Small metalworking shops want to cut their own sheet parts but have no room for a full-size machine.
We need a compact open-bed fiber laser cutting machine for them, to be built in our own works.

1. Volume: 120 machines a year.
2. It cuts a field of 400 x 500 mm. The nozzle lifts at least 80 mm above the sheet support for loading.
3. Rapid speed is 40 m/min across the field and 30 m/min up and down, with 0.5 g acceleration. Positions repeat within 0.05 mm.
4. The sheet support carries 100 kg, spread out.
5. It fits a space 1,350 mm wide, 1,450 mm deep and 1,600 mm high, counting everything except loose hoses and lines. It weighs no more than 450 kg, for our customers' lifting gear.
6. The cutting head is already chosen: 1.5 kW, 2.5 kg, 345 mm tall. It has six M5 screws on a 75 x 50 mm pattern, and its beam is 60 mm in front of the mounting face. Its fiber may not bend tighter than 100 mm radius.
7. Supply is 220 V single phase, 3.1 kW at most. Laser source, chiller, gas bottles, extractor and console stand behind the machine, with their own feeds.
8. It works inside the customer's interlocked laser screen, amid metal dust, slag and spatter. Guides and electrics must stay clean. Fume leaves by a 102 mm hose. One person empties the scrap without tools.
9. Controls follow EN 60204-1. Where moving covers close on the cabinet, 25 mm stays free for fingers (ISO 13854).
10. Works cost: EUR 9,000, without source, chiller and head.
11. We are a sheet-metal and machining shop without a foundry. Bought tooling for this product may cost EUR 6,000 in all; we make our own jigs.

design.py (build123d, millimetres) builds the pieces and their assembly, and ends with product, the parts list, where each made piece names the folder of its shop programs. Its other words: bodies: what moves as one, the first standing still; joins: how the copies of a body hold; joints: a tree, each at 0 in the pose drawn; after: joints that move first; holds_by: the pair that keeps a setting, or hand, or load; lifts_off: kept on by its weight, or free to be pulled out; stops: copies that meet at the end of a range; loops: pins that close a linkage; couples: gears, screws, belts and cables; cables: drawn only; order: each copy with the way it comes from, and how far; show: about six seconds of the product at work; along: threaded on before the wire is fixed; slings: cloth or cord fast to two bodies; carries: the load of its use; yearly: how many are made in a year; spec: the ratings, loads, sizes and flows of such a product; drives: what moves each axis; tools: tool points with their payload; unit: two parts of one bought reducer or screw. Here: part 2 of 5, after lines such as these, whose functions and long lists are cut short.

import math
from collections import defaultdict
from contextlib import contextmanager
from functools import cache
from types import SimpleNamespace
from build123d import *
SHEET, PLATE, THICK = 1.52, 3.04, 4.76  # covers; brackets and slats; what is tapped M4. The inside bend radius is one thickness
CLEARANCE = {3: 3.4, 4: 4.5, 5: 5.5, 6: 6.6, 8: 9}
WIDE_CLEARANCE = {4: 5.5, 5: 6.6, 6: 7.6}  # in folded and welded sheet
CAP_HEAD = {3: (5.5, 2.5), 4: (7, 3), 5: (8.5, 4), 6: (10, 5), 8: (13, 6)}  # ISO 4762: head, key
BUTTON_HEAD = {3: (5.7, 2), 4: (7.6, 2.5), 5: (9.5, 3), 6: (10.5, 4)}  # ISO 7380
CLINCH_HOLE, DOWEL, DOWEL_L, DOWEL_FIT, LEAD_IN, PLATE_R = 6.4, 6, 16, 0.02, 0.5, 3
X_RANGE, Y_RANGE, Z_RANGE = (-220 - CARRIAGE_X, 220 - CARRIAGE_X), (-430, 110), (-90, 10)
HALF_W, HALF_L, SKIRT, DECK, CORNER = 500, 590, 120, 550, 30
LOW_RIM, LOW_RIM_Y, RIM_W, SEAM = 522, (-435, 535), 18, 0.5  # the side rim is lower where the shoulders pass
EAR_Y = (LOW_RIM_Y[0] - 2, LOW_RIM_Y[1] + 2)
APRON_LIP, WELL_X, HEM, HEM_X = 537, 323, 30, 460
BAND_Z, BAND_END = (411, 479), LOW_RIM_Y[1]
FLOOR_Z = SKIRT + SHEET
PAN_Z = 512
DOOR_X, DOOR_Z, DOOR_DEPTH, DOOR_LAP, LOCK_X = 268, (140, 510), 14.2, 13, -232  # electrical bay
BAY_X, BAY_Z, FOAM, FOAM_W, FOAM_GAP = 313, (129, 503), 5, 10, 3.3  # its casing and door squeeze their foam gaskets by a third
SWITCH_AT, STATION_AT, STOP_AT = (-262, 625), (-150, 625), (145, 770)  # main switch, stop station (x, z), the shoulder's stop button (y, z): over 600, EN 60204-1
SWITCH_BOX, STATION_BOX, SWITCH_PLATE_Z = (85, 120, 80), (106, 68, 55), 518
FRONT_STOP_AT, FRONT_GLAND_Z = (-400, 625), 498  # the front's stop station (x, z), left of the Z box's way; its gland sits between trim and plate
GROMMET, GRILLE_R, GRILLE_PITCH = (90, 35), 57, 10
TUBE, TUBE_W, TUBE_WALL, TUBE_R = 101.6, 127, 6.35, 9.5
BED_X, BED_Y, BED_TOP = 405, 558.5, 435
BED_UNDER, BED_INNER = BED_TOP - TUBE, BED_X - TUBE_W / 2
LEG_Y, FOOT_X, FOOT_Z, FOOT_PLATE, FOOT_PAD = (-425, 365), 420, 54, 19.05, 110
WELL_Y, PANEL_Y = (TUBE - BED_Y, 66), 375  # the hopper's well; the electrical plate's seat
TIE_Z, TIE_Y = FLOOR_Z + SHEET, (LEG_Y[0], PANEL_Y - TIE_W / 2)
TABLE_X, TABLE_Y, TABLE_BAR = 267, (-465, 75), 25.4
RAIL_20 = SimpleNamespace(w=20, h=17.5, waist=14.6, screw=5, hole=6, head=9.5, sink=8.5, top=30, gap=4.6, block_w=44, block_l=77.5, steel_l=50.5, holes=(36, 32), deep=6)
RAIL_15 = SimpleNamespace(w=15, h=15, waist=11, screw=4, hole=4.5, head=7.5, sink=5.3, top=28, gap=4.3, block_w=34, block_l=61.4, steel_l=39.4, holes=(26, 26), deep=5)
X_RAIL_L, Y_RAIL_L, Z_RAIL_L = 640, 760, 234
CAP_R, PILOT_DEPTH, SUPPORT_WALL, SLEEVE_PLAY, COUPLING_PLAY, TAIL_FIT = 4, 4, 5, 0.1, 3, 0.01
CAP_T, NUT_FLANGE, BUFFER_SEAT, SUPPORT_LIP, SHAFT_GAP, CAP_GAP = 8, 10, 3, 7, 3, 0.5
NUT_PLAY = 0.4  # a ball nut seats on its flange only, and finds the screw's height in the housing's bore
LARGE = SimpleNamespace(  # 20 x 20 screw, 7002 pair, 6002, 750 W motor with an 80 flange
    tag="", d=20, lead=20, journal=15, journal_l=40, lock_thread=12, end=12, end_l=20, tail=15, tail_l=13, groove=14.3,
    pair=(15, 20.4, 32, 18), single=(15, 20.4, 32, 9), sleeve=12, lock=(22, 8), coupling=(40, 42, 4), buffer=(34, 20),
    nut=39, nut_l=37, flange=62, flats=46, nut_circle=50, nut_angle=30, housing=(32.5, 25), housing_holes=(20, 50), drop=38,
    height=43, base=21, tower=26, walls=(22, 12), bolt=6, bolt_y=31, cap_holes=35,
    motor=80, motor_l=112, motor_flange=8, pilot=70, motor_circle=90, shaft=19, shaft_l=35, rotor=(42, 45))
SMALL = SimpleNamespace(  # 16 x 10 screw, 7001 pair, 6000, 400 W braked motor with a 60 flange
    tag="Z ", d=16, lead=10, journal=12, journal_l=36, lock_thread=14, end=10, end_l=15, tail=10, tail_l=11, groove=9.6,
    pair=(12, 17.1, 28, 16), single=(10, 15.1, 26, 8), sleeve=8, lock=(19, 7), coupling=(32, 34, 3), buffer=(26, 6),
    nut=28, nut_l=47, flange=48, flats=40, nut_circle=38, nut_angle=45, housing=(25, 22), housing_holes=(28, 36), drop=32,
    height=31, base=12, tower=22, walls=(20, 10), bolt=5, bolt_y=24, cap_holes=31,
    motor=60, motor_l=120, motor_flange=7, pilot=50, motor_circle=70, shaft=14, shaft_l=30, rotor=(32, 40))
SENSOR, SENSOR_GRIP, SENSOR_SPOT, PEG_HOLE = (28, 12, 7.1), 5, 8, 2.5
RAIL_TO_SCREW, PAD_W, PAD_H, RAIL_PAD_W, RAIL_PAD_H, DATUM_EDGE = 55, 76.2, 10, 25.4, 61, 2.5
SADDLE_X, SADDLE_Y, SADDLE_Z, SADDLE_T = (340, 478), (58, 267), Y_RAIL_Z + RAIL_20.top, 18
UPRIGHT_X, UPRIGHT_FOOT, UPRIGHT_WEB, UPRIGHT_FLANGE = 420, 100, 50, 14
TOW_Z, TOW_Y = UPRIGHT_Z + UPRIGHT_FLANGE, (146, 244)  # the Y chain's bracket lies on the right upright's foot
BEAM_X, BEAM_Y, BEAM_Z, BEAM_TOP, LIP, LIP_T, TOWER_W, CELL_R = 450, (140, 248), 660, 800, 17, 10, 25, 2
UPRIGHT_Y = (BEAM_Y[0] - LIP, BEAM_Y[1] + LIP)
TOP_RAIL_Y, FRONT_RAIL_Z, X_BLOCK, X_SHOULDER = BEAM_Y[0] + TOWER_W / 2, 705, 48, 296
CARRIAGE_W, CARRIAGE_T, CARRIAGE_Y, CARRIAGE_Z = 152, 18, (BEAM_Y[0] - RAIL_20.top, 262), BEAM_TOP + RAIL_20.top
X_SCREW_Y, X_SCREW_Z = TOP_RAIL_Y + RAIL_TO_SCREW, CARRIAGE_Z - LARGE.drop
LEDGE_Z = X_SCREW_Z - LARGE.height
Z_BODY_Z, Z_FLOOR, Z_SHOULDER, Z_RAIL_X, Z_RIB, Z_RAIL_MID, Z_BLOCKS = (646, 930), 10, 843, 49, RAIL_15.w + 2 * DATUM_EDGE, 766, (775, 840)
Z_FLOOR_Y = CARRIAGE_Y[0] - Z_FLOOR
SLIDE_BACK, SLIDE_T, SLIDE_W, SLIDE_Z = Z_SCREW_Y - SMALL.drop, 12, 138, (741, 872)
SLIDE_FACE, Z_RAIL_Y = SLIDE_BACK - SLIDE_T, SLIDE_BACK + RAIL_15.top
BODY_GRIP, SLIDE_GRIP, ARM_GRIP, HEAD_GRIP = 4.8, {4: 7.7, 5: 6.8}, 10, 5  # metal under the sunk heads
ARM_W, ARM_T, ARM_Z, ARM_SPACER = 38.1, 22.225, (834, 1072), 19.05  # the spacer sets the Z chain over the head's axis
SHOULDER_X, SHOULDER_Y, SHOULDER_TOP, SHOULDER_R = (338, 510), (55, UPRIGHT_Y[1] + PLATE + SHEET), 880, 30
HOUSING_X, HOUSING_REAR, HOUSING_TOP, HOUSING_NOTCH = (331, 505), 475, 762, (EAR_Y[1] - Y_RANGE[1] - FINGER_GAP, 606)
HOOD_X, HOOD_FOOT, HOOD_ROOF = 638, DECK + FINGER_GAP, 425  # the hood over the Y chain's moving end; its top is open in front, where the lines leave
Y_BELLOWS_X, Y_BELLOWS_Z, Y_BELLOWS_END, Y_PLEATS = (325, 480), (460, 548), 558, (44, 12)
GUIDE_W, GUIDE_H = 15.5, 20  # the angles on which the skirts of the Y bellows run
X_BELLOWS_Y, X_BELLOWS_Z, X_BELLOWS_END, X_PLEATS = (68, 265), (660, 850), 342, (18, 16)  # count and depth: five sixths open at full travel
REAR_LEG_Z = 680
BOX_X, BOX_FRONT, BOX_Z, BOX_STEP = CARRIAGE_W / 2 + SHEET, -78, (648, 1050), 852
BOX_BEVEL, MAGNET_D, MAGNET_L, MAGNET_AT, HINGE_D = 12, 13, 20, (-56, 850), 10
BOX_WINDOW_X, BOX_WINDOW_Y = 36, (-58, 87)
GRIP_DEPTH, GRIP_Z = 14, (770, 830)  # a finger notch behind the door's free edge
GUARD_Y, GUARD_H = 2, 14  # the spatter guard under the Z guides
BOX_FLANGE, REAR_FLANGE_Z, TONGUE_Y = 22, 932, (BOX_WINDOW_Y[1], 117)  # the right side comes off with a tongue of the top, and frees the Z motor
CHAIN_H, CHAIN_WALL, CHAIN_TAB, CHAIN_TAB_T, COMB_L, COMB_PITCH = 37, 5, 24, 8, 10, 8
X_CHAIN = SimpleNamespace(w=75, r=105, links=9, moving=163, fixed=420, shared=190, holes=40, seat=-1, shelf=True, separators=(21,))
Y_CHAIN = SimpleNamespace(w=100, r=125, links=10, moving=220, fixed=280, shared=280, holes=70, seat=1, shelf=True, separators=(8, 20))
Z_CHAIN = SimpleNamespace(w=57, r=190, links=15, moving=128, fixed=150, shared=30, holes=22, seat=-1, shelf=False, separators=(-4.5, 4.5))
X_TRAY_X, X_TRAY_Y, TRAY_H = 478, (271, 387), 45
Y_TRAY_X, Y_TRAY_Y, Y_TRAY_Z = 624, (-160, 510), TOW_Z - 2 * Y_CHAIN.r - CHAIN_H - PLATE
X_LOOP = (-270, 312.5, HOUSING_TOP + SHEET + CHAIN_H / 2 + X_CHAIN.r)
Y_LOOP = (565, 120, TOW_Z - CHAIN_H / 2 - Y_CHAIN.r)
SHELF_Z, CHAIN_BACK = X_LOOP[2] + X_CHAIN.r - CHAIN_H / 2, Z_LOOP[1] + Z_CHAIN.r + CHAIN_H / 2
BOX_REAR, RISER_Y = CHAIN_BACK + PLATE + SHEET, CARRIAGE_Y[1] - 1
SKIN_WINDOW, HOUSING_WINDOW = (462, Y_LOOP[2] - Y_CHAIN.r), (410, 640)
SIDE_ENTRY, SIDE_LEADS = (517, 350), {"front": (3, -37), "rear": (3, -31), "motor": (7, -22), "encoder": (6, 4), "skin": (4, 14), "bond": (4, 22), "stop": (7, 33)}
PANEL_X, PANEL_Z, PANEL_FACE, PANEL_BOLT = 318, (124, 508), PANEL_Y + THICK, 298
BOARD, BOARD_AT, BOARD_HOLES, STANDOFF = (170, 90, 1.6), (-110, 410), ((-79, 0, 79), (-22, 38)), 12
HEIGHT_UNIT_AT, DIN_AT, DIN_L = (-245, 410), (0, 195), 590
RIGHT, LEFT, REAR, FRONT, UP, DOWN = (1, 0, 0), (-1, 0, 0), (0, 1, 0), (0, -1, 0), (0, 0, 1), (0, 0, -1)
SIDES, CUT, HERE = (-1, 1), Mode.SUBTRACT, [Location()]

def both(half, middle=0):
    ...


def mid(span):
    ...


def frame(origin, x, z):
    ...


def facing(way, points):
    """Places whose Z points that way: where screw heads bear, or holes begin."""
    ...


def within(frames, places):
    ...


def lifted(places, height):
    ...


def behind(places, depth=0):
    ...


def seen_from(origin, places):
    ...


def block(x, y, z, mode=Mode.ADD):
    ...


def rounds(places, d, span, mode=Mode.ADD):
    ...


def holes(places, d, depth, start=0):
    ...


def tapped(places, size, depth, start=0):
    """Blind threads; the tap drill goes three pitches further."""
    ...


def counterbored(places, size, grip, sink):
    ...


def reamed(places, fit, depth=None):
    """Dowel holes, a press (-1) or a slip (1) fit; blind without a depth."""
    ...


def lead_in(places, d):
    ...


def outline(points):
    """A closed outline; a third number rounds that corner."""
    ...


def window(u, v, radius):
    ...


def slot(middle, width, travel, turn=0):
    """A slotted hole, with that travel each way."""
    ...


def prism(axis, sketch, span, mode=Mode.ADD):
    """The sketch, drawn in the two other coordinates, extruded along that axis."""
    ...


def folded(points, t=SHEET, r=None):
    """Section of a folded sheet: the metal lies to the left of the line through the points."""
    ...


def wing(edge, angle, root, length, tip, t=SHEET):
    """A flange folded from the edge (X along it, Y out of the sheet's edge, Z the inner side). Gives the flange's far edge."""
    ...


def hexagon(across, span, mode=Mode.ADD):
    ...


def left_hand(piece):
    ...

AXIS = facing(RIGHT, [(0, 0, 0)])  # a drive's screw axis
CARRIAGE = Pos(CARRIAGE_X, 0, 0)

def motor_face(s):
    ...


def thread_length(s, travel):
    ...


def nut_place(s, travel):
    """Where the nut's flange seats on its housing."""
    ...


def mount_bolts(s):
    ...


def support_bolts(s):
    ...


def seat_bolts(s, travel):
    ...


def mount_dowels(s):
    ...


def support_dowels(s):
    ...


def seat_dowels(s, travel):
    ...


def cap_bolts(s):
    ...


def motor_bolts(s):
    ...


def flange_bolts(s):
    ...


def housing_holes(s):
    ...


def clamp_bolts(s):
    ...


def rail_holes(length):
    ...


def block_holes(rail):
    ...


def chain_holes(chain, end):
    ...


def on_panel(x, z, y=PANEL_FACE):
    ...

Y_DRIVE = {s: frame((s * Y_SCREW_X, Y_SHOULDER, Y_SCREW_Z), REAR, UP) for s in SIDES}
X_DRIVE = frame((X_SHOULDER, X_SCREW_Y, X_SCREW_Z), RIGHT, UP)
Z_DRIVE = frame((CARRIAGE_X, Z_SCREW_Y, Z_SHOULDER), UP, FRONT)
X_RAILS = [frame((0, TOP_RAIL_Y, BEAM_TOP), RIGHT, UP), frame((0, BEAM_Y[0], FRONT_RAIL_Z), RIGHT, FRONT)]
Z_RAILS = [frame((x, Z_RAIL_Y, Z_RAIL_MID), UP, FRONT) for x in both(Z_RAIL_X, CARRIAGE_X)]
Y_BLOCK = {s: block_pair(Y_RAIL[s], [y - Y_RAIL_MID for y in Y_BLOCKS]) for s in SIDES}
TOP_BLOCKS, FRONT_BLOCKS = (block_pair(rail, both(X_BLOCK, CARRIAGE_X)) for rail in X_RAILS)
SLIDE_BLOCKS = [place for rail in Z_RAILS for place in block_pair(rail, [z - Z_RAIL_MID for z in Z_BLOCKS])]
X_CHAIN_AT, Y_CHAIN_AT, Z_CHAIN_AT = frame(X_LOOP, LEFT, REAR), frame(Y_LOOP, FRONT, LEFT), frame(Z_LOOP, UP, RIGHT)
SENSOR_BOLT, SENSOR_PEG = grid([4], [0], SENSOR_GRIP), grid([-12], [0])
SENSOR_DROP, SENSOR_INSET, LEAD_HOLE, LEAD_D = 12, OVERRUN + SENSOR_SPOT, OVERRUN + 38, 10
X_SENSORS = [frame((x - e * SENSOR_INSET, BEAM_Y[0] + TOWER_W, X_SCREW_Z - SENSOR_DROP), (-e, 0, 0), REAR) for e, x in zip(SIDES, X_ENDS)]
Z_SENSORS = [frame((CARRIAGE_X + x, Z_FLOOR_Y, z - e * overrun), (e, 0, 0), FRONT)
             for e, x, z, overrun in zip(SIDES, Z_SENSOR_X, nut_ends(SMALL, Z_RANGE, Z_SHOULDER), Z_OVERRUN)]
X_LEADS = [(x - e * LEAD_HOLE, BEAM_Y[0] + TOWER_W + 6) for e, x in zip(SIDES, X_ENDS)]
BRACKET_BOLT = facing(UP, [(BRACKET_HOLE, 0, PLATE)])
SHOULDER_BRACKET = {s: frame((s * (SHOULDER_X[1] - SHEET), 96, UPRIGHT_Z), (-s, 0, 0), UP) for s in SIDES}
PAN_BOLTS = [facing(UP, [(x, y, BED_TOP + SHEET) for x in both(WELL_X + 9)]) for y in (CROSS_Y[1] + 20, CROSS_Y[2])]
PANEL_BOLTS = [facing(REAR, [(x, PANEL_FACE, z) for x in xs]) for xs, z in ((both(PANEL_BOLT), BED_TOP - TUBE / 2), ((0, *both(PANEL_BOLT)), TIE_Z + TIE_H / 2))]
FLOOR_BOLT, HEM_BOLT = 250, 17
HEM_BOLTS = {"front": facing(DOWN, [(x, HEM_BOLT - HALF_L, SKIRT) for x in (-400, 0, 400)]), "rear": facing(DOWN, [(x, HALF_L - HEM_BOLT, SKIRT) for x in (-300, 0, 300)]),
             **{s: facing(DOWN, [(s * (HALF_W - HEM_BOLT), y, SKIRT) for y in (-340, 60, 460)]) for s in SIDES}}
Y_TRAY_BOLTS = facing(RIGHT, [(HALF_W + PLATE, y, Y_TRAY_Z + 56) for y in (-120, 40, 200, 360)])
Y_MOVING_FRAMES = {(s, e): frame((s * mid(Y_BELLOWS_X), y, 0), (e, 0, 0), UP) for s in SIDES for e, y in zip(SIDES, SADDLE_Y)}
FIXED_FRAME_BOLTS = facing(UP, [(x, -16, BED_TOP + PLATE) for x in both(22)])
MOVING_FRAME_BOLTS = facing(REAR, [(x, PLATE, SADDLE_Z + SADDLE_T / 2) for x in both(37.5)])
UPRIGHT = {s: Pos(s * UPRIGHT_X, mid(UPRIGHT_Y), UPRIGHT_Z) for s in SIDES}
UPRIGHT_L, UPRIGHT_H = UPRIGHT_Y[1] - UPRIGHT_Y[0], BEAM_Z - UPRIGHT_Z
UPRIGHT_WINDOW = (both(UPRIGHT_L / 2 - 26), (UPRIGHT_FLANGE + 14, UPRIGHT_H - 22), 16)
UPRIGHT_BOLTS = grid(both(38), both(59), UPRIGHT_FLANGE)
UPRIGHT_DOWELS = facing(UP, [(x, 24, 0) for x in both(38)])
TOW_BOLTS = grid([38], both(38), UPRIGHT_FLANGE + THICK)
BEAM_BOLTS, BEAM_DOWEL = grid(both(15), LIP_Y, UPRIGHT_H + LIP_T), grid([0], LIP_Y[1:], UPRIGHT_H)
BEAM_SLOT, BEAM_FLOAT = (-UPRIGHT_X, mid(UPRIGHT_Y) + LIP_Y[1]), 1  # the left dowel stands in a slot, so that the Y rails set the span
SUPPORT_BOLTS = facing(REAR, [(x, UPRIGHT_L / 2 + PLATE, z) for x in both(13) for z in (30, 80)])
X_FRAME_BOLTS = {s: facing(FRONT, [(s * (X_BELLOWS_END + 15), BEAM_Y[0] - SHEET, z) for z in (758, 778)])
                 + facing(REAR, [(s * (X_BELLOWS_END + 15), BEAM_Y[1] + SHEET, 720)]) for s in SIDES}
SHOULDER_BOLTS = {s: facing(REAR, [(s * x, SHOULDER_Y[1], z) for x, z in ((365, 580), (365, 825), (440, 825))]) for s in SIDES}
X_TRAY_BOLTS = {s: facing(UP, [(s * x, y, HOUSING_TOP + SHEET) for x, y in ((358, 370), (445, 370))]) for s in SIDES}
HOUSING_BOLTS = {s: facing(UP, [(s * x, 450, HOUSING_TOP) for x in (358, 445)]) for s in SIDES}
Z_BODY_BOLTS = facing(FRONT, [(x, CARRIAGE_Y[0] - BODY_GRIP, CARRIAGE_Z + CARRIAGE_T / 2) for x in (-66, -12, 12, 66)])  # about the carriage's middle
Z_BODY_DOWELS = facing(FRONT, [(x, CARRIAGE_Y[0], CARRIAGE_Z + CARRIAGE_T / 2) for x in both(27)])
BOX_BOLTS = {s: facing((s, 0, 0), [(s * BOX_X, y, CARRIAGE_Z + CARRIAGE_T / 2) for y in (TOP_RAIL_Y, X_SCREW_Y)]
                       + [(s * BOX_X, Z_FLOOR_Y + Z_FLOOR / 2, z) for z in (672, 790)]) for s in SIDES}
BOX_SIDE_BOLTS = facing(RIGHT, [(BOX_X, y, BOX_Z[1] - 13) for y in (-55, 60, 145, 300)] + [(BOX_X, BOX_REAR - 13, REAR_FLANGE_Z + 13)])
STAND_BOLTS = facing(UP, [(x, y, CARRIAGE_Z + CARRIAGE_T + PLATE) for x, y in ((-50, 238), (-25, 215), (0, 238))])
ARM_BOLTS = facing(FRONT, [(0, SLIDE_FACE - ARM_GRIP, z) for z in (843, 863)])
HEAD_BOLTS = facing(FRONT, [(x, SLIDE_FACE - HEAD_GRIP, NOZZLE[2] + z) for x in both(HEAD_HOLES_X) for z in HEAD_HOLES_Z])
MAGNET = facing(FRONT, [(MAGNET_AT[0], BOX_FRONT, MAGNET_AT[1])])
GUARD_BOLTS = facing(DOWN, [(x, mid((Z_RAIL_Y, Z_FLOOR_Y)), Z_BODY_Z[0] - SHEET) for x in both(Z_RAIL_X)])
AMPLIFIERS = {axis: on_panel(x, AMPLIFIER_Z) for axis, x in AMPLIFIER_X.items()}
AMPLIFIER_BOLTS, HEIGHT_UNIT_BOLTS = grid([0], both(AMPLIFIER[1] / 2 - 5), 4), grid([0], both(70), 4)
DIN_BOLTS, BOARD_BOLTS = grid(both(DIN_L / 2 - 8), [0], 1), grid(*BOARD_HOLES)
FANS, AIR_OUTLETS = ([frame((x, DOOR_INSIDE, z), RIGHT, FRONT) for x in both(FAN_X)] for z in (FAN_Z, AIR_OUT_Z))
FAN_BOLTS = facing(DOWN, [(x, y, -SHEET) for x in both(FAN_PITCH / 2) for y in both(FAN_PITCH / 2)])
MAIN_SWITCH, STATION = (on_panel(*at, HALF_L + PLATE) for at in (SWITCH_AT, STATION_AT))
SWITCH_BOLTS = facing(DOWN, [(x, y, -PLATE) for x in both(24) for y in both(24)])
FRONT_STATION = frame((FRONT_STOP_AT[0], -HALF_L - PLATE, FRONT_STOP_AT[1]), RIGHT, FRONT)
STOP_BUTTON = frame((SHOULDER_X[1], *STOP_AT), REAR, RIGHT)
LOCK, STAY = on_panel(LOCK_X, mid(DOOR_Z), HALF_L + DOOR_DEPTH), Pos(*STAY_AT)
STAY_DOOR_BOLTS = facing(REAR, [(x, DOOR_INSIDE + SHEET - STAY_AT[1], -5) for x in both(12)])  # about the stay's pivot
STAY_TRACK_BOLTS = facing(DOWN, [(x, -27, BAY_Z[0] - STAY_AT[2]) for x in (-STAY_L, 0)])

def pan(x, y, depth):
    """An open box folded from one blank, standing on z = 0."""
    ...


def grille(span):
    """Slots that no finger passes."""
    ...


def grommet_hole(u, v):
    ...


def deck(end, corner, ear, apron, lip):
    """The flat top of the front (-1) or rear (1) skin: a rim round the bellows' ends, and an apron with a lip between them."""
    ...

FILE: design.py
def make_rear_deck():
    return deck(1, SHEET, EAR_Y[1], Y_BELLOWS_END - 8, PAN_Z + SEAM)


def make_front_trim():
    x, y = HALF_W + SHEET, HALF_L + SHEET
    with BuildPart() as trim:
        prism("z", folded([(-x, BAND_END), (-x, -y), (x, -y), (x, EAR_Y[0])], r=CORNER), BAND_Z)
    return trim.part


def make_side_trim():
    with BuildPart() as trim:
        block(both(SHEET / 2), (LOW_RIM_Y[0], BAND_END), BAND_Z)
    return trim.part


def make_rear_pan():
    x, foot = WELL_X - 1, BED_INNER
    with BuildPart() as cover:
        prism("y", folded([(foot, BED_TOP + SHEET), (x, BED_TOP + SHEET), (x, PAN_Z), (-x, PAN_Z), (-x, BED_TOP + SHEET), (-foot, BED_TOP + SHEET)]),
              (TABLE_Y[1] + TABLE_BAR + 1, Y_BELLOWS_END + 10))
        block(both(foot), (PANEL_Y, HALF_L), (BED_TOP, BED_TOP + 35), CUT)  # the motor leads pass here
        holes(PAN_BOLTS[0] + PAN_BOLTS[1], WIDE_CLEARANCE[6], SHEET)
    return cover.part


SIDE_TIES = [frame((s * BED_X, mid(LEG_Y), TIE_Z), REAR, UP) for s in SIDES]
CROSS_TIES = [Pos(0, y, TIE_Z) for y in TIE_Y]
FLOOR_BOLTS = within(SIDE_TIES + CROSS_TIES, facing(DOWN, [(x, 0, -SHEET) for x in both(FLOOR_BOLT)]))
FLOOR_NUTS = [p * Pos(0, 0, -2 * SHEET) * Rot(180, 0, 0) for found in HEM_BOLTS.values() for p in found]


def make_floor_sheet():
    with BuildPart() as floor:
        span = (FLOOR_Z, TIE_Z)
        prism("z", window(both(HALF_W - 4), both(HALF_L - 4), CORNER - 3), span)
        for x in both(BED_X):
            for y in LEG_Y:
                prism("z", window(both(TUBE_W / 2 + 2, x), both(TUBE / 2 + 2, y), 2), span, CUT)
        holes(FLOOR_BOLTS, WIDE_CLEARANCE[4], SHEET)
        holes(FLOOR_NUTS, CLINCH_HOLE, SHEET)
    return floor.part


REAR_DOOR = frame((0, HALF_L + DOOR_DEPTH, 0), RIGHT, FRONT)


def make_rear_door():
    with BuildPart() as door:
        pan(both(DOOR_X), DOOR_Z, DOOR_DEPTH - FOAM_GAP)
        with Locations(*seen_from(REAR_DOOR, FANS + AIR_OUTLETS)):
            grille((-SHEET, 0))
        holes(seen_from(REAR_DOOR, within(FANS + AIR_OUTLETS, FAN_BOLTS) + within([STAY], STAY_DOOR_BOLTS)), CLEARANCE[4], SHEET)
        with BuildSketch():  # the cam lock's double-D hole
            with Locations((LOCK_X, mid(DOOR_Z))):
                Circle(19.2 / 2)
                Rectangle(20, 16.2, mode=Mode.INTERSECT)
        extrude(amount=SHEET, mode=CUT)
    return door.part


BAY_Y = (PANEL_FACE + FOAM_GAP, HALF_L - SHEET)
CHAIN_ENTRY = frame((BAY_X - SHEET, *SKIN_WINDOW), REAR, RIGHT)
SIDE_ENTRIES = [frame((x, *SIDE_ENTRY), REAR, RIGHT) for x in (-BAY_X, BAY_X - SHEET)]


def make_bay_casing():  # with its floor, the electrical plate and the door it shuts the switchgear off from dust, gas and water
    with BuildPart() as casing:
        prism("y", folded([(BAY_X, BAY_Z[0]), (BAY_X, BAY_Z[1]), (-BAY_X, BAY_Z[1]), (-BAY_X, BAY_Z[0])]), BAY_Y)
        prism("x", grommet_hole(*SIDE_ENTRY), both(BAY_X), CUT)
        prism("x", grommet_hole(*SKIN_WINDOW), (0, BAY_X), CUT)
    return casing.part


def make_bay_floor():
    with BuildPart() as floor:
        block(both(BAY_X - SHEET), BAY_Y, (BAY_Z[0], BAY_Z[0] + SHEET))
        holes(within([STAY], STAY_TRACK_BOLTS), WIDE_CLEARANCE[4], SHEET)
    return floor.part


def make_switch_plate():
    with BuildPart() as plate:
        x, top = (SWITCH_AT[0] - SWITCH_BOX[0] / 2, STATION_AT[0] + STATION_BOX[0] / 2), STATION_AT[1] + STATION_BOX[1] / 2 + 5
        prism("y", window(x, (SWITCH_PLATE_Z, top), 6), (HALF_L, HALF_L + PLATE))
        holes(within([MAIN_SWITCH, STATION], SWITCH_BOLTS), CLEARANCE[4], PLATE)
    return plate.part


def make_front_stop_plate():
    (x, z), half = FRONT_STOP_AT, STATION_BOX[1] / 2
    with BuildPart() as plate:
        prism("y", window(both(STATION_BOX[0] / 2, x), (SWITCH_PLATE_Z, z + half + 5), 6), (-HALF_L - PLATE, -HALF_L))
        holes(within([FRONT_STATION], SWITCH_BOLTS), CLEARANCE[4], PLATE)
    return plate.part


UNIT_BOLTS = within(AMPLIFIERS.values(), AMPLIFIER_BOLTS) + within([on_panel(*HEIGHT_UNIT_AT)], HEIGHT_UNIT_BOLTS)
RAIL_BOLTS = within([on_panel(*DIN_AT)], DIN_BOLTS)


def make_electrical_plate():
    with BuildPart() as plate:
        prism("y", window(both(PANEL_X), PANEL_Z, 5), (PANEL_Y, PANEL_FACE))
        holes(PANEL_BOLTS[0], WIDE_CLEARANCE[6], THICK)
        holes(PANEL_BOLTS[1], WIDE_CLEARANCE[4], THICK)
        holes(UNIT_BOLTS + RAIL_BOLTS, 4, 10)
        holes(within([on_panel(*BOARD_AT)], BOARD_BOLTS), 4.2, THICK)  # clinch standoffs
    return plate.part


def make_terminal_board():
    with BuildPart() as board:
        block(both(BOARD[0] / 2), both(BOARD[1] / 2), (0, BOARD[2]))
        holes(lifted(BOARD_BOLTS, BOARD[2]), 3.2, BOARD[2])
    return board.part


# ======== Made parts of the screw drives, in two sizes

def motor_mount(s):
    length, deck_z = motor_face(s), s.base - s.height
    with BuildPart() as mount:
        block((CAP_GAP, length), both(s.motor / 2), (-s.height, deck_z))
        block((CAP_GAP, s.walls[0]), both(s.tower), (deck_z, s.tower))
        block((length - s.walls[1], length), both(s.motor / 2), (deck_z, s.motor / 2))
        rounds(AXIS, s.pair[2], (0, s.pair[3]), CUT)  # bearing seat, H7
        rounds(AXIS, s.pair[2] - 6, (0, s.walls[0]), CUT)
        rounds(AXIS, s.pilot, (length - PILOT_DEPTH, length), CUT)  # the motor's pilot, H7
        rounds(AXIS, s.coupling[0] + COUPLING_PLAY, (length - s.walls[1], length), CUT)
        lead_in(facing(LEFT, [(CAP_GAP, 0, 0)]), s.pair[2])
        lead_in(lifted(AXIS, length), s.pilot)
        holes(mount_bolts(s), CLEARANCE[s.bolt], s.base)
        reamed(behind(mount_dowels(s)), 1, s.base)
        tapped(motor_bolts(s), s.bolt, s.walls[1] + 2, s.motor_flange)
        tapped(cap_bolts(s), 4, 9, CAP_T + CAP_GAP)
    return mount.part


def bearing_cap(s):
    with BuildPart() as cap:  # clamps the outer rings, and stays clear of the mount
        prism("x", window(both(s.tower - 1), both(s.tower - 1), CAP_R), (-CAP_T, 0))
        rounds(AXIS, s.pair[2] - 6, (-CAP_T, 0), CUT)
        rounds(AXIS, s.buffer[0], (-CAP_T, BUFFER_SEAT - CAP_T), CUT)
        lead_in(facing(LEFT, [(-CAP_T, 0, 0)]), s.buffer[0])
        holes(cap_bolts(s), CLEARANCE[4], CAP_T)
    return cap.part


def end_support(s):
    span, tower = (-s.tail_l, SUPPORT_LIP), s.single[2] / 2 + SUPPORT_WALL
    with BuildPart() as support:
        block(span, both(s.bolt_y + 7), (-s.height, s.base - s.height))
        block(span, both(tower), (-s.height, tower))
        rounds(AXIS, s.single[2], (-s.tail_l, 1), CUT)  # the outer ring floats here
        rounds(AXIS, s.d + 4, span, CUT)
        rounds(AXIS, s.buffer[0], (SUPPORT_LIP - BUFFER_SEAT, SUPPORT_LIP), CUT)
        lead_in(facing(LEFT, [(-s.tail_l, 0, 0)]), s.single[2])
        lead_in(lifted(AXIS, SUPPORT_LIP), s.buffer[0])
        holes(support_bolts(s), CLEARANCE[s.bolt], s.base)
        reamed(behind(support_dowels(s)), 1)
    return support.part


def nut_housing(s):
    with BuildPart() as housing:  # of steel, which the limit switches see across their gap of 2 to 3
        block((0, s.nut_l), both(s.housing[0]), (-s.housing[1], s.drop))
        rounds(AXIS, s.nut + NUT_PLAY, (0, s.nut_l), CUT)
        lead_in(facing(LEFT, [(0, 0, 0)]), s.nut + NUT_PLAY)
        tapped(flange_bolts(s), 5, 8, NUT_FLANGE)
        tapped(housing_holes(s), s.bolt, 2 * s.bolt + 0.5)
    return housing.part


def spacer_sleeve(s):
    with BuildPart() as sleeve:
        rounds(HERE, s.journal + 5, (0, s.sleeve))
        rounds(HERE, s.journal + SLEEVE_PLAY, (0, s.sleeve), CUT)
    return sleeve.part


def make_motor_mount():
    return motor_mount(LARGE)


def make_z_motor_mount():
    return motor_mount(SMALL)


def make_bearing_cap():
    return bearing_cap(LARGE)


def make_z_bearing_cap():
    return bearing_cap(SMALL)


def make_end_support():
    return end_support(LARGE)


def make_z_end_support():
    return end_support(SMALL)


def make_nut_housing():
    return nut_housing(LARGE)


def make_z_nut_housing():
    return nut_housing(SMALL)


def make_spacer_sleeve():
    return spacer_sleeve(LARGE)


def make_z_spacer_sleeve():
    return spacer_sleeve(SMALL)


# ======== Bridge

PLATE_GRIP = 11  # metal under the sunk heads in saddles and carriage plate
SADDLE_BLOCK_BOLTS = {s: lifted(within(Y_BLOCK[s], block_holes(RAIL_20)), PLATE_GRIP) for s in SIDES}
SADDLE_NUT_BOLTS = {s: lifted(within([Y_DRIVE[s] * nut_place(LARGE, Y_RANGE)], housing_holes(LARGE)), PLATE_GRIP) for s in SIDES}
SADDLE = {s: Pos(s * mid(SADDLE_X), mid(SADDLE_Y), SADDLE_Z) for s in SIDES}


@cache
def make_saddle_right():
    with BuildPart() as saddle:
        prism("z", window(both((SADDLE_X[1] - SADDLE_X[0]) / 2), both((SADDLE_Y[1] - SADDLE_Y[0]) / 2), PLATE_R), (0, SADDLE_T))
        counterbored(seen_from(SADDLE[1], SADDLE_BLOCK_BOLTS[1]), 5, PLATE_GRIP, SADDLE_T - PLATE_GRIP)
        counterbored(seen_from(SADDLE[1], SADDLE_NUT_BOLTS[1]), 6, PLATE_GRIP, SADDLE_T - PLATE_GRIP)
        holes(seen_from(SADDLE[1], within([UPRIGHT[1]], UPRIGHT_BOLTS)), 8, SADDLE_T, UPRIGHT_FLANGE)
        reamed(seen_from(SADDLE[1], within([UPRIGHT[1]], UPRIGHT_DOWELS)), -1, SADDLE_T)
        holes(seen_from(SADDLE[1], within([SHOULDER_BRACKET[1]], BRACKET_BOLT)), 6, SADDLE_T, PLATE)
        tapped(seen_from(SADDLE[1], within([Y_MOVING_FRAMES[1, e] for e in SIDES], MOVING_FRAME_BOLTS)), 4, 8.5, PLATE)
    return saddle.part


def make_saddle_left():
    return left_hand(make_saddle_right())


def make_upright():
    with BuildPart() as upright:
        block(both(UPRIGHT_FOOT / 2), both(UPRIGHT_L / 2), (0, UPRIGHT_FLANGE))
        block(both(UPRIGHT_WEB / 2), both(UPRIGHT_L / 2), (0, UPRIGHT_H))
        prism("x", window(*UPRIGHT_WINDOW), both(UPRIGHT_WEB / 2), CUT)
        holes(UPRIGHT_BOLTS, CLEARANCE[8], UPRIGHT_FLANGE)
        reamed(behind(UPRIGHT_DOWELS), 1, UPRIGHT_FLANGE)
        reamed(BEAM_DOWEL, -1)
        holes(TOW_BOLTS, 6, UPRIGHT_FLANGE, THICK)
        tapped(BEAM_BOLTS, 8, 17, LIP_T)
        tapped(SUPPORT_BOLTS, 6, 14.5, PLATE)
    return upright.part


def beam_section(stock=0):
    """Outline and voids of the extrusion; stock is left on the underside and on the seats of rails and screw."""
    (front, rear), (toe, heel), tower = BEAM_Y, UPRIGHT_Y, BEAM_Y[0] + TOWER_W
    top, seat, under = BEAM_TOP + DATUM_EDGE, TOP_RAIL_Y + RAIL_20.w / 2 - stock, FRONT_RAIL_Z - RAIL_20.w / 2  # each rail lies against a datum edge
    skin = [(toe, BEAM_Z - stock), (heel, BEAM_Z - stock), (heel, BEAM_Z + LIP_T), (rear, BEAM_Z + LIP_T), (rear, LEDGE_Z + stock), (tower, LEDGE_Z + stock),
            (tower, top), (seat, top), (seat, BEAM_TOP + stock), (front - stock, BEAM_TOP + stock), (front - stock, under + stock),
            (front - DATUM_EDGE, under + stock), (front - DATUM_EDGE, under - 5), (front, under - 5), (front, BEAM_Z + LIP_T), (toe, BEAM_Z + LIP_T)]
    cells = [(y, z) for y in ((front + 13, X_SCREW_Y - 7.5), (X_SCREW_Y - 2.5, rear - 6)) for z in ((BEAM_Z + 7, 690), (695, LEDGE_Z - 11))]
    return skin, cells + [((front + 6, tower - 6), (LEDGE_Z, BEAM_TOP - 12))]


def make_crossbeam():
    skin, cells = beam_section()
    with BuildPart() as beam:
        prism("x", outline(skin), both(BEAM_X))
        for y, z in cells:
            prism("x", window(y, z, CELL_R), both(BEAM_X), CUT)
        holes(within(X_RAILS, rail_holes(X_RAIL_L)), 5, 14)
        holes(within([X_DRIVE], seat_bolts(LARGE, X_RANGE)), 6, 14, LARGE.base)
        holes(within(UPRIGHT.values(), BEAM_BOLTS), CLEARANCE[8], LIP_T)
        reamed(behind(within([UPRIGHT[1]], BEAM_DOWEL)), 1, LIP_T)
        prism("z", slot(BEAM_SLOT, DOWEL + DOWEL_FIT, BEAM_FLOAT), (BEAM_Z, BEAM_Z + LIP_T), CUT)
        reamed(within([X_DRIVE], seat_dowels(LARGE, X_RANGE)), -1, 14)
        holes(within(X_SENSORS, SENSOR_BOLT), 3, 7, SENSOR_GRIP)
        holes(within(X_SENSORS, SENSOR_PEG), PEG_HOLE, 7)
        holes(X_FRAME_BOLTS[-1] + X_FRAME_BOLTS[1], 4, 7, SHEET)
        holes(facing(UP, [(x, y, LEDGE_Z) for x, y in X_LEADS]), LEAD_D, 12)
    return beam.part


@cache
def make_tray_support_right():
    """Bolted behind the right upright; carries shoulder cover, rear housing and chain tray."""
    x, y, top, bend = HOUSING_X[0], UPRIGHT_Y[1], HOUSING_TOP - SHEET, 2 * PLATE
    with BuildPart() as support:
        prism("z", folded([(x, y + 20), (x, y), (455, y)], PLATE), (DECK + 6, top - bend - 2))
        block((X_BELLOWS_END + 8, 455), (y, y + PLATE), (BEAM_Z, 840))
        prism("y", folded([(HOUSING_X[1] - 7, top), (x, top), (x, top - 20)], PLATE), (y + bend + 2, HOUSING_REAR - 5))
        prism("x", outline([(y + bend, DECK + 6), (y + 60, DECK + 6), (HOUSING_REAR - 5, HOUSING_NOTCH[1]), (HOUSING_REAR - 5, top - bend - 2), (y + bend, top - bend - 2)]), (x, x + PLATE))
        holes(within([UPRIGHT[1]], SUPPORT_BOLTS), CLEARANCE[6], PLATE)
        holes(SHOULDER_BOLTS[1] + X_TRAY_BOLTS[1] + HOUSING_BOLTS[1], CLINCH_HOLE, 2 * PLATE)
    return support.part


def make_tray_support_left():
    return left_hand(make_tray_support_right())


def rear_housing(cable_way):
    (inner, outer), front, (notch_y, notch_z), bend = HOUSING_X, SHOULDER_Y[1] + SEAM, HOUSING_NOTCH, 2 * SHEET
    with BuildPart() as housing:
        prism("y", folded([(outer, SADDLE_Z), (outer, HOUSING_TOP), (inner, HOUSING_TOP)]), (front, HOUSING_REAR - bend))
        prism("z", folded([(outer, notch_y), (outer, HOUSING_REAR), (inner, HOUSING_REAR)]), (notch_z, HOUSING_TOP - bend))
        block((inner, outer - bend - SHEET), (front, HOUSING_REAR), (HOUSING_TOP - SHEET, HOUSING_TOP))
        block((inner, outer), (notch_y, HOUSING_REAR), (SADDLE_Z, notch_z), CUT)
        holes(X_TRAY_BOLTS[1] + HOUSING_BOLTS[1], WIDE_CLEARANCE[5], bend)
        if cable_way:
            prism("x", grommet_hole(*HOUSING_WINDOW), (outer - SHEET, outer), CUT)
    return housing.part


def make_rear_housing_right():
    return rear_housing(True)


def make_rear_housing_left():
    return left_hand(rear_housing(False))


def make_cable_hood():
    inner, front, bend = HOUSING_X[1], SHOULDER_Y[1] + SEAM, 2 * SHEET
    with BuildPart() as hood:
        prism("z", folded([(inner, front), (HOOD_X, front), (HOOD_X, HOUSING_REAR), (inner, HOUSING_REAR)]), (HOOD_FOOT, HOUSING_TOP - bend))
        prism("y", folded([(HOOD_X, HOOD_FOOT), (HOOD_X, HOUSING_TOP), (inner, HOUSING_TOP)]), (HOOD_ROOF, HOUSING_REAR - bend))
    return hood.part


def shoulder_cover(towing):
    (inner, outer), (front, rear), bend = SHOULDER_X, SHOULDER_Y, 2 * SHEET
    spring = SHOULDER_TOP - SHOULDER_R
    with BuildPart() as cover:
        for wall in ((front, front + SHEET), (rear - SHEET, rear)):  # the cheeks follow the rolled top
            prism("y", outline([(inner, SADDLE_Z), (outer, SADDLE_Z), (outer, SHOULDER_TOP, SHOULDER_R), (inner, SHOULDER_TOP)]), wall)
        block((outer - bend - SHEET, outer), SHOULDER_Y, (SADDLE_Z, SHOULDER_TOP), CUT)
        prism("z", folded([(inner, front), (outer, front), (outer, rear), (inner, rear)]), (SADDLE_Z, spring))
        prism("y", folded([(outer, SADDLE_Z), (outer, SHOULDER_TOP), (inner, SHOULDER_TOP)], r=SHOULDER_R - SHEET), (front + bend, rear - bend))
        block((inner, outer - SHOULDER_R - 2), (front + SHEET + 0.2, rear - SHEET - 0.2), (SHOULDER_TOP - SHEET, SHOULDER_TOP))
        block((inner, Y_BELLOWS_X[1] + 3), SHOULDER_Y, (SADDLE_Z, DECK), CUT)  # the bellows pass under the cheeks
        block((UPRIGHT_X - UPRIGHT_WEB / 2, outer - 12), (rear - SHEET, rear), (SADDLE_Z, BEAM_Z), CUT)  # for screw heads and leads
        block((inner, inner + 10), (rear - SHEET, rear), (DECK, SHOULDER_TOP), CUT)  # the rear cheek clears the brake's ram
        holes(SHOULDER_BOLTS[1], WIDE_CLEARANCE[5], SHEET)
        if towing:  # it straddles the Y chain's bracket, and carries a stop button
            holes([STOP_BUTTON], 22.3, SHEET)  # IEC 60947-5-1, size 22
            prism("x", window((TOW_Y[0] - 3, TOW_Y[1] + 3), (BED_TOP, TOW_Z + THICK + 3), 3), (outer - SHEET, outer), CUT)
    return cover.part


def make_shoulder_cover_right():
    return shoulder_cover(True)


def make_shoulder_cover_left():
    return left_hand(shoulder_cover(False))


def make_x_chain_tray():
    (front, rear), top = X_TRAY_Y, HOUSING_TOP + TRAY_H
    with BuildPart() as tray:
        prism("x", folded([(front, top), (front, HOUSING_TOP), (rear, HOUSING_TOP), (rear, top)]), both(X_TRAY_X))
        holes(X_TRAY_BOLTS[-1] + X_TRAY_BOLTS[1], WIDE_CLEARANCE[5], SHEET)
        holes(within([X_CHAIN_AT], chain_holes(X_CHAIN, "fixed")), WIDE_CLEARANCE[5], SHEET, -SHEET)
    return tray.part


def make_y_chain_tray():
    with BuildPart() as tray:
        prism("y", folded([(HALF_W, Y_TRAY_Z + 70), (HALF_W, Y_TRAY_Z), (Y_TRAY_X, Y_TRAY_Z), (Y_TRAY_X, Y_TRAY_Z + TRAY_H)], PLATE), Y_TRAY_Y)
        block((HALF_W, HALF_W + 20), (SKIN_WINDOW[0] - GROMMET[0] / 2 - 6, Y_TRAY_Y[1]), (Y_TRAY_Z, Y_TRAY_Z + 70), CUT)
        holes(Y_TRAY_BOLTS, WIDE_CLEARANCE[5], PLATE)
        holes(within([Y_CHAIN_AT], chain_holes(Y_CHAIN, "fixed")), WIDE_CLEARANCE[5], PLATE, -PLATE)
    return tray.part


def make_y_chain_bracket():
    root, (inner, outer), end = UPRIGHT_X + UPRIGHT_WEB / 2 + 2, both(Y_CHAIN.w / 2, Y_LOOP[0]), Y_LOOP[1] + Y_CHAIN.moving + CHAIN_TAB
    corners = [(root, TOW_Y[0]), (inner + 10, TOW_Y[0]), (outer, end - 36), (outer, end), (inner, end), (inner, TOW_Y[1]), (root, TOW_Y[1])]
    with BuildPart() as bracket:
        prism("z", outline([(*corner, 5) for corner in corners]), (TOW_Z, TOW_Z + THICK))
        holes(within([UPRIGHT[1]], TOW_BOLTS), CLEARANCE[6], THICK)
        holes(within([Y_CHAIN_AT], chain_holes(Y_CHAIN, "moving")), WIDE_CLEARANCE[5], THICK, -THICK)
    return bracket.part


BELLOWS_HALF = (Y_BELLOWS_X[1] - Y_BELLOWS_X[0]) / 2


def make_y_end_plate():
    with BuildPart() as plate:
        prism("x", folded([(-27, BED_TOP), (PLATE, BED_TOP), (PLATE, Y_BELLOWS_Z[0])], PLATE), both(34))
        prism("y", window(both(BELLOWS_HALF), (BED_TOP + 18, Y_BELLOWS_Z[1]), 2), (0, PLATE))
        holes(FIXED_FRAME_BOLTS, WIDE_CLEARANCE[6], PLATE)
    return plate.part


def make_bellows_guide():
    with BuildPart() as angle:
        prism("y", folded([(0, -SHEET), (GUIDE_W, -SHEET), (GUIDE_W, GUIDE_H - SHEET)]), both(Y_BELLOWS_END))
    return angle.part


def make_y_end_frame():
    with BuildPart() as plate:
        prism("y", window(both(BELLOWS_HALF), (Y_BELLOWS_Z[0] + 2, Y_BELLOWS_Z[1]), 2), (0, PLATE))
        prism("y", window(both(BELLOWS_HALF - Y_PLEATS[1]), (BED_TOP, SADDLE_Z + 2), 3), (0, PLATE), CUT)
        holes(MOVING_FRAME_BOLTS, CLEARANCE[4], PLATE)
    return plate.part

@cache
def make_x_end_frame_right():
    x, (front, rear), bend = X_BELLOWS_END, BEAM_Y, 2 * SHEET
    with BuildPart() as plate:
        prism("x", window((X_BELLOWS_Y[0], UPRIGHT_Y[1] - 1), (REAR_LEG_Z - 6, X_BELLOWS_Z[1]), 2), (x, x + SHEET))
        prism("x", window((front - bend - 1, rear + bend + 1), (BEAM_Z, CARRIAGE_Z - 6), 3), (x, x + SHEET), CUT)
        prism("z", folded([(x + 25, front), (x, front), (x, front - 10)]), (748, 788))
        prism("z", folded([(x, rear + 10), (x, rear), (x + 25, rear)]), (700, 740))
        holes(X_FRAME_BOLTS[1], WIDE_CLEARANCE[4], SHEET)
    return plate.part


def make_x_end_frame_left():
    return left_hand(make_x_end_frame_right())


# ======== Carriage, Z axis and Z box, about the carriage's middle

TOP_BLOCK_BOLTS = lifted(within(TOP_BLOCKS, block_holes(RAIL_20)), PLATE_GRIP)
X_NUT_BOLTS = lifted(within([X_DRIVE * nut_place(LARGE, X_RANGE)], housing_holes(LARGE)), PLATE_GRIP)
FRONT_BLOCK_BOLTS = lifted(within(FRONT_BLOCKS, block_holes(RAIL_20)), BODY_GRIP)
SLIDE_BLOCK_BOLTS = lifted(within(SLIDE_BLOCKS, block_holes(RAIL_15)), SLIDE_GRIP[4])
Z_NUT_BOLTS = lifted(within([Z_DRIVE * nut_place(SMALL, Z_RANGE)], housing_holes(SMALL)), SLIDE_GRIP[5])


def make_carriage_plate():
    with BuildPart() as plate:
        prism("z", window(both(CARRIAGE_W / 2), CARRIAGE_Y, PLATE_R), (CARRIAGE_Z, CARRIAGE_Z + CARRIAGE_T))
        counterbored(seen_from(CARRIAGE, TOP_BLOCK_BOLTS), 5, PLATE_GRIP, CARRIAGE_T - PLATE_GRIP)
        counterbored(seen_from(CARRIAGE, X_NUT_BOLTS), 6, PLATE_GRIP, CARRIAGE_T - PLATE_GRIP)
        holes(STAND_BOLTS, 6, CARRIAGE_T, PLATE)
        tapped(Z_BODY_BOLTS, 5, 12.5, BODY_GRIP)
        reamed(Z_BODY_DOWELS, -1)
        tapped(BOX_BOLTS[-1][:2] + BOX_BOLTS[1][:2], 4, 8, SHEET)
    return plate.part


def make_z_body():
    with BuildPart() as body:
        block(both(CARRIAGE_W / 2), (Z_FLOOR_Y, CARRIAGE_Y[0]), Z_BODY_Z)
        for s in SIDES:
            block(both(Z_RIB / 2, s * Z_RAIL_X), (Z_RAIL_Y, Z_FLOOR_Y), Z_BODY_Z)
            block((s * (Z_RAIL_X - Z_RIB / 2), s * (Z_RAIL_X - RAIL_15.w / 2)), (Z_RAIL_Y - DATUM_EDGE, Z_RAIL_Y), Z_BODY_Z)  # the rail's datum edge
        reamed(behind(Z_BODY_DOWELS), 1, Z_FLOOR)
        tapped(GUARD_BOLTS, 4, 8, SHEET)
        tapped(seen_from(CARRIAGE, within(Z_RAILS, rail_holes(Z_RAIL_L))), 4, 8)
        counterbored(seen_from(CARRIAGE, FRONT_BLOCK_BOLTS) + Z_BODY_BOLTS, 5, BODY_GRIP, Z_FLOOR - BODY_GRIP)
        holes(seen_from(CARRIAGE, within([Z_DRIVE], seat_bolts(SMALL, Z_RANGE))), 5, Z_FLOOR, SMALL.base)
        reamed(seen_from(CARRIAGE, within([Z_DRIVE], seat_dowels(SMALL, Z_RANGE))), -1, Z_FLOOR)
        holes(seen_from(CARRIAGE, within(Z_SENSORS, SENSOR_BOLT)), 3, Z_FLOOR, SENSOR_GRIP)
        holes(seen_from(CARRIAGE, within(Z_SENSORS, SENSOR_PEG)), PEG_HOLE, Z_FLOOR)
        tapped(BOX_BOLTS[-1][2:] + BOX_BOLTS[1][2:], 4, 8, SHEET)
    return body.part


def make_z_slide():
    with BuildPart() as slide:
        prism("y", window(both(SLIDE_W / 2), SLIDE_Z, PLATE_R), (SLIDE_FACE, SLIDE_BACK))
        counterbored(seen_from(CARRIAGE, SLIDE_BLOCK_BOLTS), 4, SLIDE_GRIP[4], SLIDE_T - SLIDE_GRIP[4])
        counterbored(seen_from(CARRIAGE, Z_NUT_BOLTS), 5, SLIDE_GRIP[5], SLIDE_T - SLIDE_GRIP[5])
        holes(HEAD_BOLTS, 5, SLIDE_T, HEAD_GRIP)  # the head's pattern of 75 x 50
        holes(ARM_BOLTS, 6, SLIDE_T, ARM_GRIP)
    return slide.part


def make_z_chain_arm():
    with BuildPart() as arm:
        block(both(ARM_W / 2), (SLIDE_FACE - ARM_T, SLIDE_FACE), ARM_Z)
        counterbored(ARM_BOLTS, 6, ARM_GRIP, ARM_T - ARM_GRIP)
        holes(seen_from(CARRIAGE, within([Z_CHAIN_AT], chain_holes(Z_CHAIN, "moving"))), CLEARANCE[5], ARM_T, -ARM_T - ARM_SPACER)
    return arm.part


def make_z_chain_spacer():
    with BuildPart() as spacer:
        block(both(ARM_W / 2), (SLIDE_FACE - ARM_T - ARM_SPACER, SLIDE_FACE - ARM_T), (ARM_Z[1] - CHAIN_TAB, ARM_Z[1]))
        holes(seen_from(CARRIAGE, within([Z_CHAIN_AT], chain_holes(Z_CHAIN, "moving"))), CLEARANCE[5], ARM_SPACER, -ARM_SPACER)
    return spacer.part


def make_spatter_guard():
    x, z = CARRIAGE_W / 2 - 1, Z_BODY_Z[0] - SHEET
    with BuildPart() as guard:
        prism("y", folded([(-x, z + GUARD_H), (-x, z), (x, z), (x, z + GUARD_H)]), (GUARD_Y, Z_FLOOR_Y - SEAM))
        holes(GUARD_BOLTS, WIDE_CLEARANCE[4], SHEET)
    return guard.part


def make_chain_stand():  # takes the X chain's moving end and the Z chain's fixed end
    foot, shelf, back = CARRIAGE_Z + CARRIAGE_T, SHELF_Z - PLATE, CHAIN_BACK + PLATE
    with BuildPart() as stand:
        prism("x", folded([(203, foot), (RISER_Y, foot), (RISER_Y, shelf), (back, shelf), (back, BOX_Z[1] - 2)], PLATE), (-72, 34))
        holes(STAND_BOLTS, WIDE_CLEARANCE[6], PLATE)
        ends = within([X_CHAIN_AT], chain_holes(X_CHAIN, "moving")) + within([Z_CHAIN_AT], chain_holes(Z_CHAIN, "fixed"))
        holes(seen_from(CARRIAGE, ends), WIDE_CLEARANCE[5], PLATE, -PLATE)
    return stand.part


def box_side(side):
    """Cuts a side of the Z box: it straddles the beam, takes the bellows' end, and overhangs the chain tray."""
    wall, back = (side * BOX_X, side * (BOX_X - SHEET)), X_BELLOWS_Y[1] + 3
    prism("x", window((CARRIAGE_Y[0] - SEAM, BEAM_Y[1] + 2.5), (BOX_Z[0] - 10, CARRIAGE_Z + SEAM), 2), wall, CUT)
    block(wall, (BEAM_Y[1], BOX_REAR), (BOX_Z[0], REAR_LEG_Z), CUT)
    block(both(BOX_X), (back, BOX_REAR), (BOX_Z[0], BOX_STEP), CUT)
    holes(BOX_BOLTS[side], WIDE_CLEARANCE[4], SHEET)


def make_z_box_hood():
    """Left side, top and rear wall, with flanges for the right side."""
    top, seat, bend = (BOX_Z[1] - SHEET, BOX_Z[1]), BOX_X - SHEET, 2 * SHEET
    with BuildPart() as hood:
        prism("z", folded([(seat, BOX_REAR - BOX_FLANGE), (seat, BOX_REAR), (-BOX_X, BOX_REAR), (-BOX_X, BOX_FRONT)]), (BOX_STEP, top[1] - bend))
        for z in ((BOX_STEP, REAR_FLANGE_Z), (top[1] - BOX_FLANGE - 1, top[1])):  # the rear flange is short, and passes the brake's punch
            block((seat - bend - SHEET, seat), (BOX_FRONT, BOX_REAR), z, CUT)
        prism("y", folded([(seat, top[1] - BOX_FLANGE), (seat, top[1]), (-BOX_X, top[1]), (-BOX_X, BOX_Z[0])]), (BOX_FRONT, BOX_REAR - bend))
        block((bend - seat, seat - bend - SHEET), (BOX_FRONT, BOX_REAR), top)
        box_side(-1)
        prism("z", window(both(BOX_WINDOW_X), (BOX_WINDOW_Y[0], TONGUE_Y[1]), 3), top, CUT)
        block((-BOX_WINDOW_X, seat), (TONGUE_Y[0] - SEAM, TONGUE_Y[1] + SEAM), BOX_Z, CUT)
        holes(BOX_SIDE_BOLTS, CLINCH_HOLE, SHEET, SHEET)
        block(both(Z_CHAIN.w / 2 + 1.5), (CHAIN_BACK - CHAIN_H - 1.5, BOX_REAR), top, CUT)
        prism("x", window(both(X_CHAIN.w / 2 + 1.5, X_LOOP[1]), (SHELF_Z - 1.5, SHELF_Z + CHAIN_H + 1.5), 1), (-BOX_X, SHEET - BOX_X), CUT)
        block((-BOX_X, SHEET - BOX_X), (BOX_FRONT, BOX_FRONT + 4), both(14, MAGNET_AT[1]), CUT)  # a tab for the door's magnet
        prism("z", folded([(-BOX_X, BOX_FRONT + 10), (-BOX_X, BOX_FRONT), (MAGNET_AT[0] + 9, BOX_FRONT)]), both(12, MAGNET_AT[1]))
        holes(MAGNET, CLEARANCE[4], SHEET)
        prism("x", window(both(GRIP_DEPTH, BOX_FRONT), GRIP_Z, 8), (-BOX_X, SHEET - BOX_X), CUT)
        holes(seen_from(CARRIAGE, within([Z_CHAIN_AT], chain_holes(Z_CHAIN, "fixed"))), WIDE_CLEARANCE[5], SHEET, -PLATE - SHEET)
    return hood.part


def make_z_box_side():
    """The right side, which carries the door."""
    wall, top = (BOX_X - SHEET, BOX_X), BOX_Z[1]
    with BuildPart() as side:
        block(wall, (BOX_FRONT, BOX_REAR), BOX_Z)
        box_side(1)
        block(wall, (TONGUE_Y[0] - 2, TONGUE_Y[1] + 2), (top - 4, top), CUT)
        prism("y", folded([(BOX_X, top - 10), (BOX_X, top), (SEAM - BOX_WINDOW_X, top)]), TONGUE_Y)
        holes(BOX_SIDE_BOLTS, WIDE_CLEARANCE[5], SHEET)
    return side.part


def make_z_box_door():
    """A shallow pan with bevelled edges; its inner face lies on z = 0."""
    tangent = SHEET * math.tan(math.radians(22.5))
    facet = BOX_BEVEL * math.sqrt(2) - 2 * tangent
    u, v = (half - SHEET - BOX_BEVEL - tangent for half in (BOX_X, (BOX_Z[1] - BOX_Z[0]) / 2))
    with BuildPart() as door:
        block(both(u), both(v), (-SHEET, 0))
        for origin, along, half in (((0, v, 0), RIGHT, u), ((0, -v, 0), LEFT, u), ((u, 0, 0), FRONT, v), ((-u, 0, 0), REAR, v)):
            wide = both(half + BOX_BEVEL - 0.2)
            edge = wing(Plane(origin, x_dir=along, z_dir=UP), 45, both(half), facet, wide)
            wing(edge, 45, wide, MAGNET_L - BOX_BEVEL - tangent - SEAM, wide)
    return door.part


# ======== Bought parts

def cap_screw(size, length):
    head, key = CAP_HEAD[size]
    with BuildPart() as screw:
        rounds(HERE, size, (-length, 0))
        rounds(HERE, head, (0, size))
        hexagon(key, (0.45 * size, size), CUT)
    return screw.part


def button_screw(size, length):
    (head, key), height = BUTTON_HEAD[size], 0.55 * size
    with BuildPart() as screw:
        with BuildSketch(Plane.XZ):
            Polygon((0, -length), (size / 2, -length), (size / 2, 0), (head / 2, 0), (head / 2, 0.2 * height), (0.4 * head, 0.65 * height), (0.23 * head, height), (0, height), align=None)
        revolve(axis=Axis.Z)
        hexagon(key, (0.4 * height, height), CUT)
    return screw.part


def ring(bore, outside, span, axis=HERE):
    with BuildPart() as part:
        rounds(axis, outside, span)
        rounds(axis, bore, span, CUT)
    return part.part


def inner_ring(sizes):
    bore, shoulder, _, width = sizes
    with BuildPart() as part:  # with the track of the balls
        rounds(HERE, shoulder, (0, width))
        rounds(HERE, shoulder + 5, both(width / 4, width / 2))
        rounds(HERE, bore, (0, width), CUT)
    return part.part


def outer_ring(sizes):
    _, shoulder, outside, width = sizes
    with BuildPart() as part:  # with seals and raceway
        rounds(HERE, outside, (0, width))
        rounds(HERE, shoulder + 0.6, (0, width), CUT)
        rounds(HERE, shoulder + 5.04, both(width / 4 + 0.02, width / 2), CUT)
    return part.part


def hexagon_nut(size, across, height):
    with BuildPart() as nut:
        hexagon(across, (0, height))
        rounds(HERE, size, (0, height), CUT)
    return nut.part


def make_clinch_nut():
    with BuildPart() as nut:
        rounds(HERE, 8.7, (0, 2))
        rounds(HERE, CLINCH_HOLE, (-0.9, 0))
        rounds(HERE, 5, (-0.9, 2), CUT)
    return nut.part


def make_dowel():
    with BuildPart() as pin:
        rounds(HERE, DOWEL, (0, DOWEL_L))
        chamfer(pin.edges().filter_by(GeomType.CIRCLE), 0.6)
    return pin.part


def make_levelling_foot():
    with BuildPart() as foot:
        rounds(HERE, FOOT_PAD, (0, 10))
        chamfer(foot.edges().sort_by(Axis.Z)[-1], 2)
        rounds(HERE, 20, (0, 100))
        for side in SIDES:  # spanner flats
            block((side * 8.5, side * 12), both(12), (14, 26), CUT)
    return foot.part


def rail_section(rail, play):
    w, n, h = rail.w / 2 + play, rail.waist / 2 + play, rail.h
    half = [(w, -play), (w, 0.45 * h), (n, 0.58 * h), (n, 0.68 * h), (w, 0.8 * h), (w, 0.95 * h + play), (w - 0.05 * h, h + play)]
    return outline(half + [(-y, z) for y, z in half[::-1]])


def profile_rail(rail, length):
    with BuildPart() as bar:
        prism("x", rail_section(rail, 0), both(length / 2))
        rounds(rail_holes(length), rail.hole, (0, rail.h), CUT)
        rounds(rail_holes(length), rail.head, (rail.h - rail.sink, rail.h), CUT)
    return bar.part


def grease_nipple(place):
    for d, span in ((5, (0, 2)), (3, (2, 3.5)), (4, (3.5, 5.5))):
        rounds(place, d, span)


def rail_block(rail):
    with BuildPart() as runner:
        block(both(rail.steel_l / 2), both(rail.block_w / 2), (rail.gap, rail.top))
        block(both(rail.block_l / 2), both(rail.block_w / 2 - 0.7), (rail.gap, rail.top - 1.3))  # end caps with wipers
        prism("x", rail_section(rail, 0.05), both(rail.block_l / 2), CUT)
        holes(block_holes(rail), rail.screw, rail.deep)
        grease_nipple(facing(RIGHT, [(rail.block_l / 2, 0, rail.top - 6)]))
    return runner.part


def ball_screw(s, travel):
    end = -thread_length(s, travel)
    clip = end - s.single[3]
    with BuildPart() as screw:
        for d, span in ((s.d, (end, 0)), (s.journal, (0, s.journal_l)), (s.end, (s.journal_l, s.journal_l + s.end_l)),
                        (s.tail + TAIL_FIT, (clip, end)), (s.groove, (clip - 1.1, clip)), (s.tail, (end - s.tail_l, clip - 1.1))):
            rounds(AXIS, d, span)
        ends = screw.edges().filter_by(GeomType.CIRCLE).sort_by(Axis.X)
        chamfer([ends[0], ends[-1]], LEAD_IN)
    return screw.part


def ball_nut(s):
    with BuildPart() as nut:
        rounds(AXIS, s.flange, (-NUT_FLANGE, 0))
        block((-NUT_FLANGE, 0), both(s.flange), both(s.flats / 2), Mode.INTERSECT)
        rounds(AXIS, s.nut - 0.02, (0, s.nut_l))
        chamfer(nut.edges().filter_by(GeomType.CIRCLE).sort_by(Axis.X)[-1], 0.8)
        rounds(AXIS, s.d + 0.4, (-NUT_FLANGE, s.nut_l), CUT)
        holes(flange_bolts(s), CLEARANCE[5], NUT_FLANGE)
        grease_nipple(facing(LEFT, [(-NUT_FLANGE, s.flange / 2 - 3, 0)]))
    return nut.part


def buffer_ring(s):
    return ring(s.d + 2, s.buffer[0], (0, BUFFER_SEAT + s.buffer[1]))


def circlip(s):
    with BuildPart() as clip:
        add(ring(s.groove, s.groove + 4.4, (0, 1)))
        block(both(1.6), (-s.groove, 0), (0, 1), CUT)
    return clip.part


def coupling(s):
    (d, length, size), start = s.coupling, s.journal_l + 2
    hub = 2 * size + 2
    with BuildPart() as part:
        rounds(AXIS, d, (start, start + length))
        for x in (start + hub, start + length - hub - 2):  # the disc packs lie between hubs and middle
            add(ring(d - 8, d, (x, x + 2), AXIS), mode=CUT)
        rounds(AXIS, s.end, (start, start + length), CUT)
        rounds(AXIS, s.shaft, (s.journal_l + s.end_l + 1, start + length), CUT)
        for x in (start, start + length - hub):  # clamping slits
            block((x, x + hub), (0, d), both(0.6), CUT)
        rounds(clamp_bolts(s), CAP_HEAD[size][0] + 0.5, (0, d), CUT)
        holes(clamp_bolts(s), CLEARANCE[size], size + 1)
        holes(clamp_bolts(s), size, d)
    return part.part


def plug_x(s):
    """The power plug and the encoder plug, along the motor."""
    return motor_face(s) + s.motor_l - 40, motor_face(s) + s.motor_l - 14


def servo_motor(s):
    face, half, corner = motor_face(s), s.motor / 2, s.motor / 2 - 3 * s.bolt + 2
    end = face + s.motor_l
    quarter = [(half, corner, 2), (corner, corner, 5), (corner, half, 2)]
    case = [(a * y, b * z, r) for a, b in ((1, 1), (-1, 1), (-1, -1), (1, -1)) for y, z, r in quarter[::a * b]]
    with BuildPart() as motor:
        prism("x", window(both(half), both(half), 5), (face, face + s.motor_flange))
        prism("x", outline(case), (face, end - 26))
        rounds(AXIS, s.motor - 10, (face, end))  # encoder cap
        rounds(AXIS, s.pilot - 0.02, (face - 3, face))
        for x in plug_x(s):
            block(both(9, x), both(11), (half - 8, half + 13))
        rounds(AXIS, s.shaft + 0.1, (face - 3, end - 15), CUT)
        rounds(AXIS, s.rotor[0] + 1, (face + 15 - 0.1, face + 15 + s.rotor[1] + 0.1), CUT)
        holes(motor_bolts(s), CLEARANCE[s.bolt], s.motor_flange)
    return motor.part
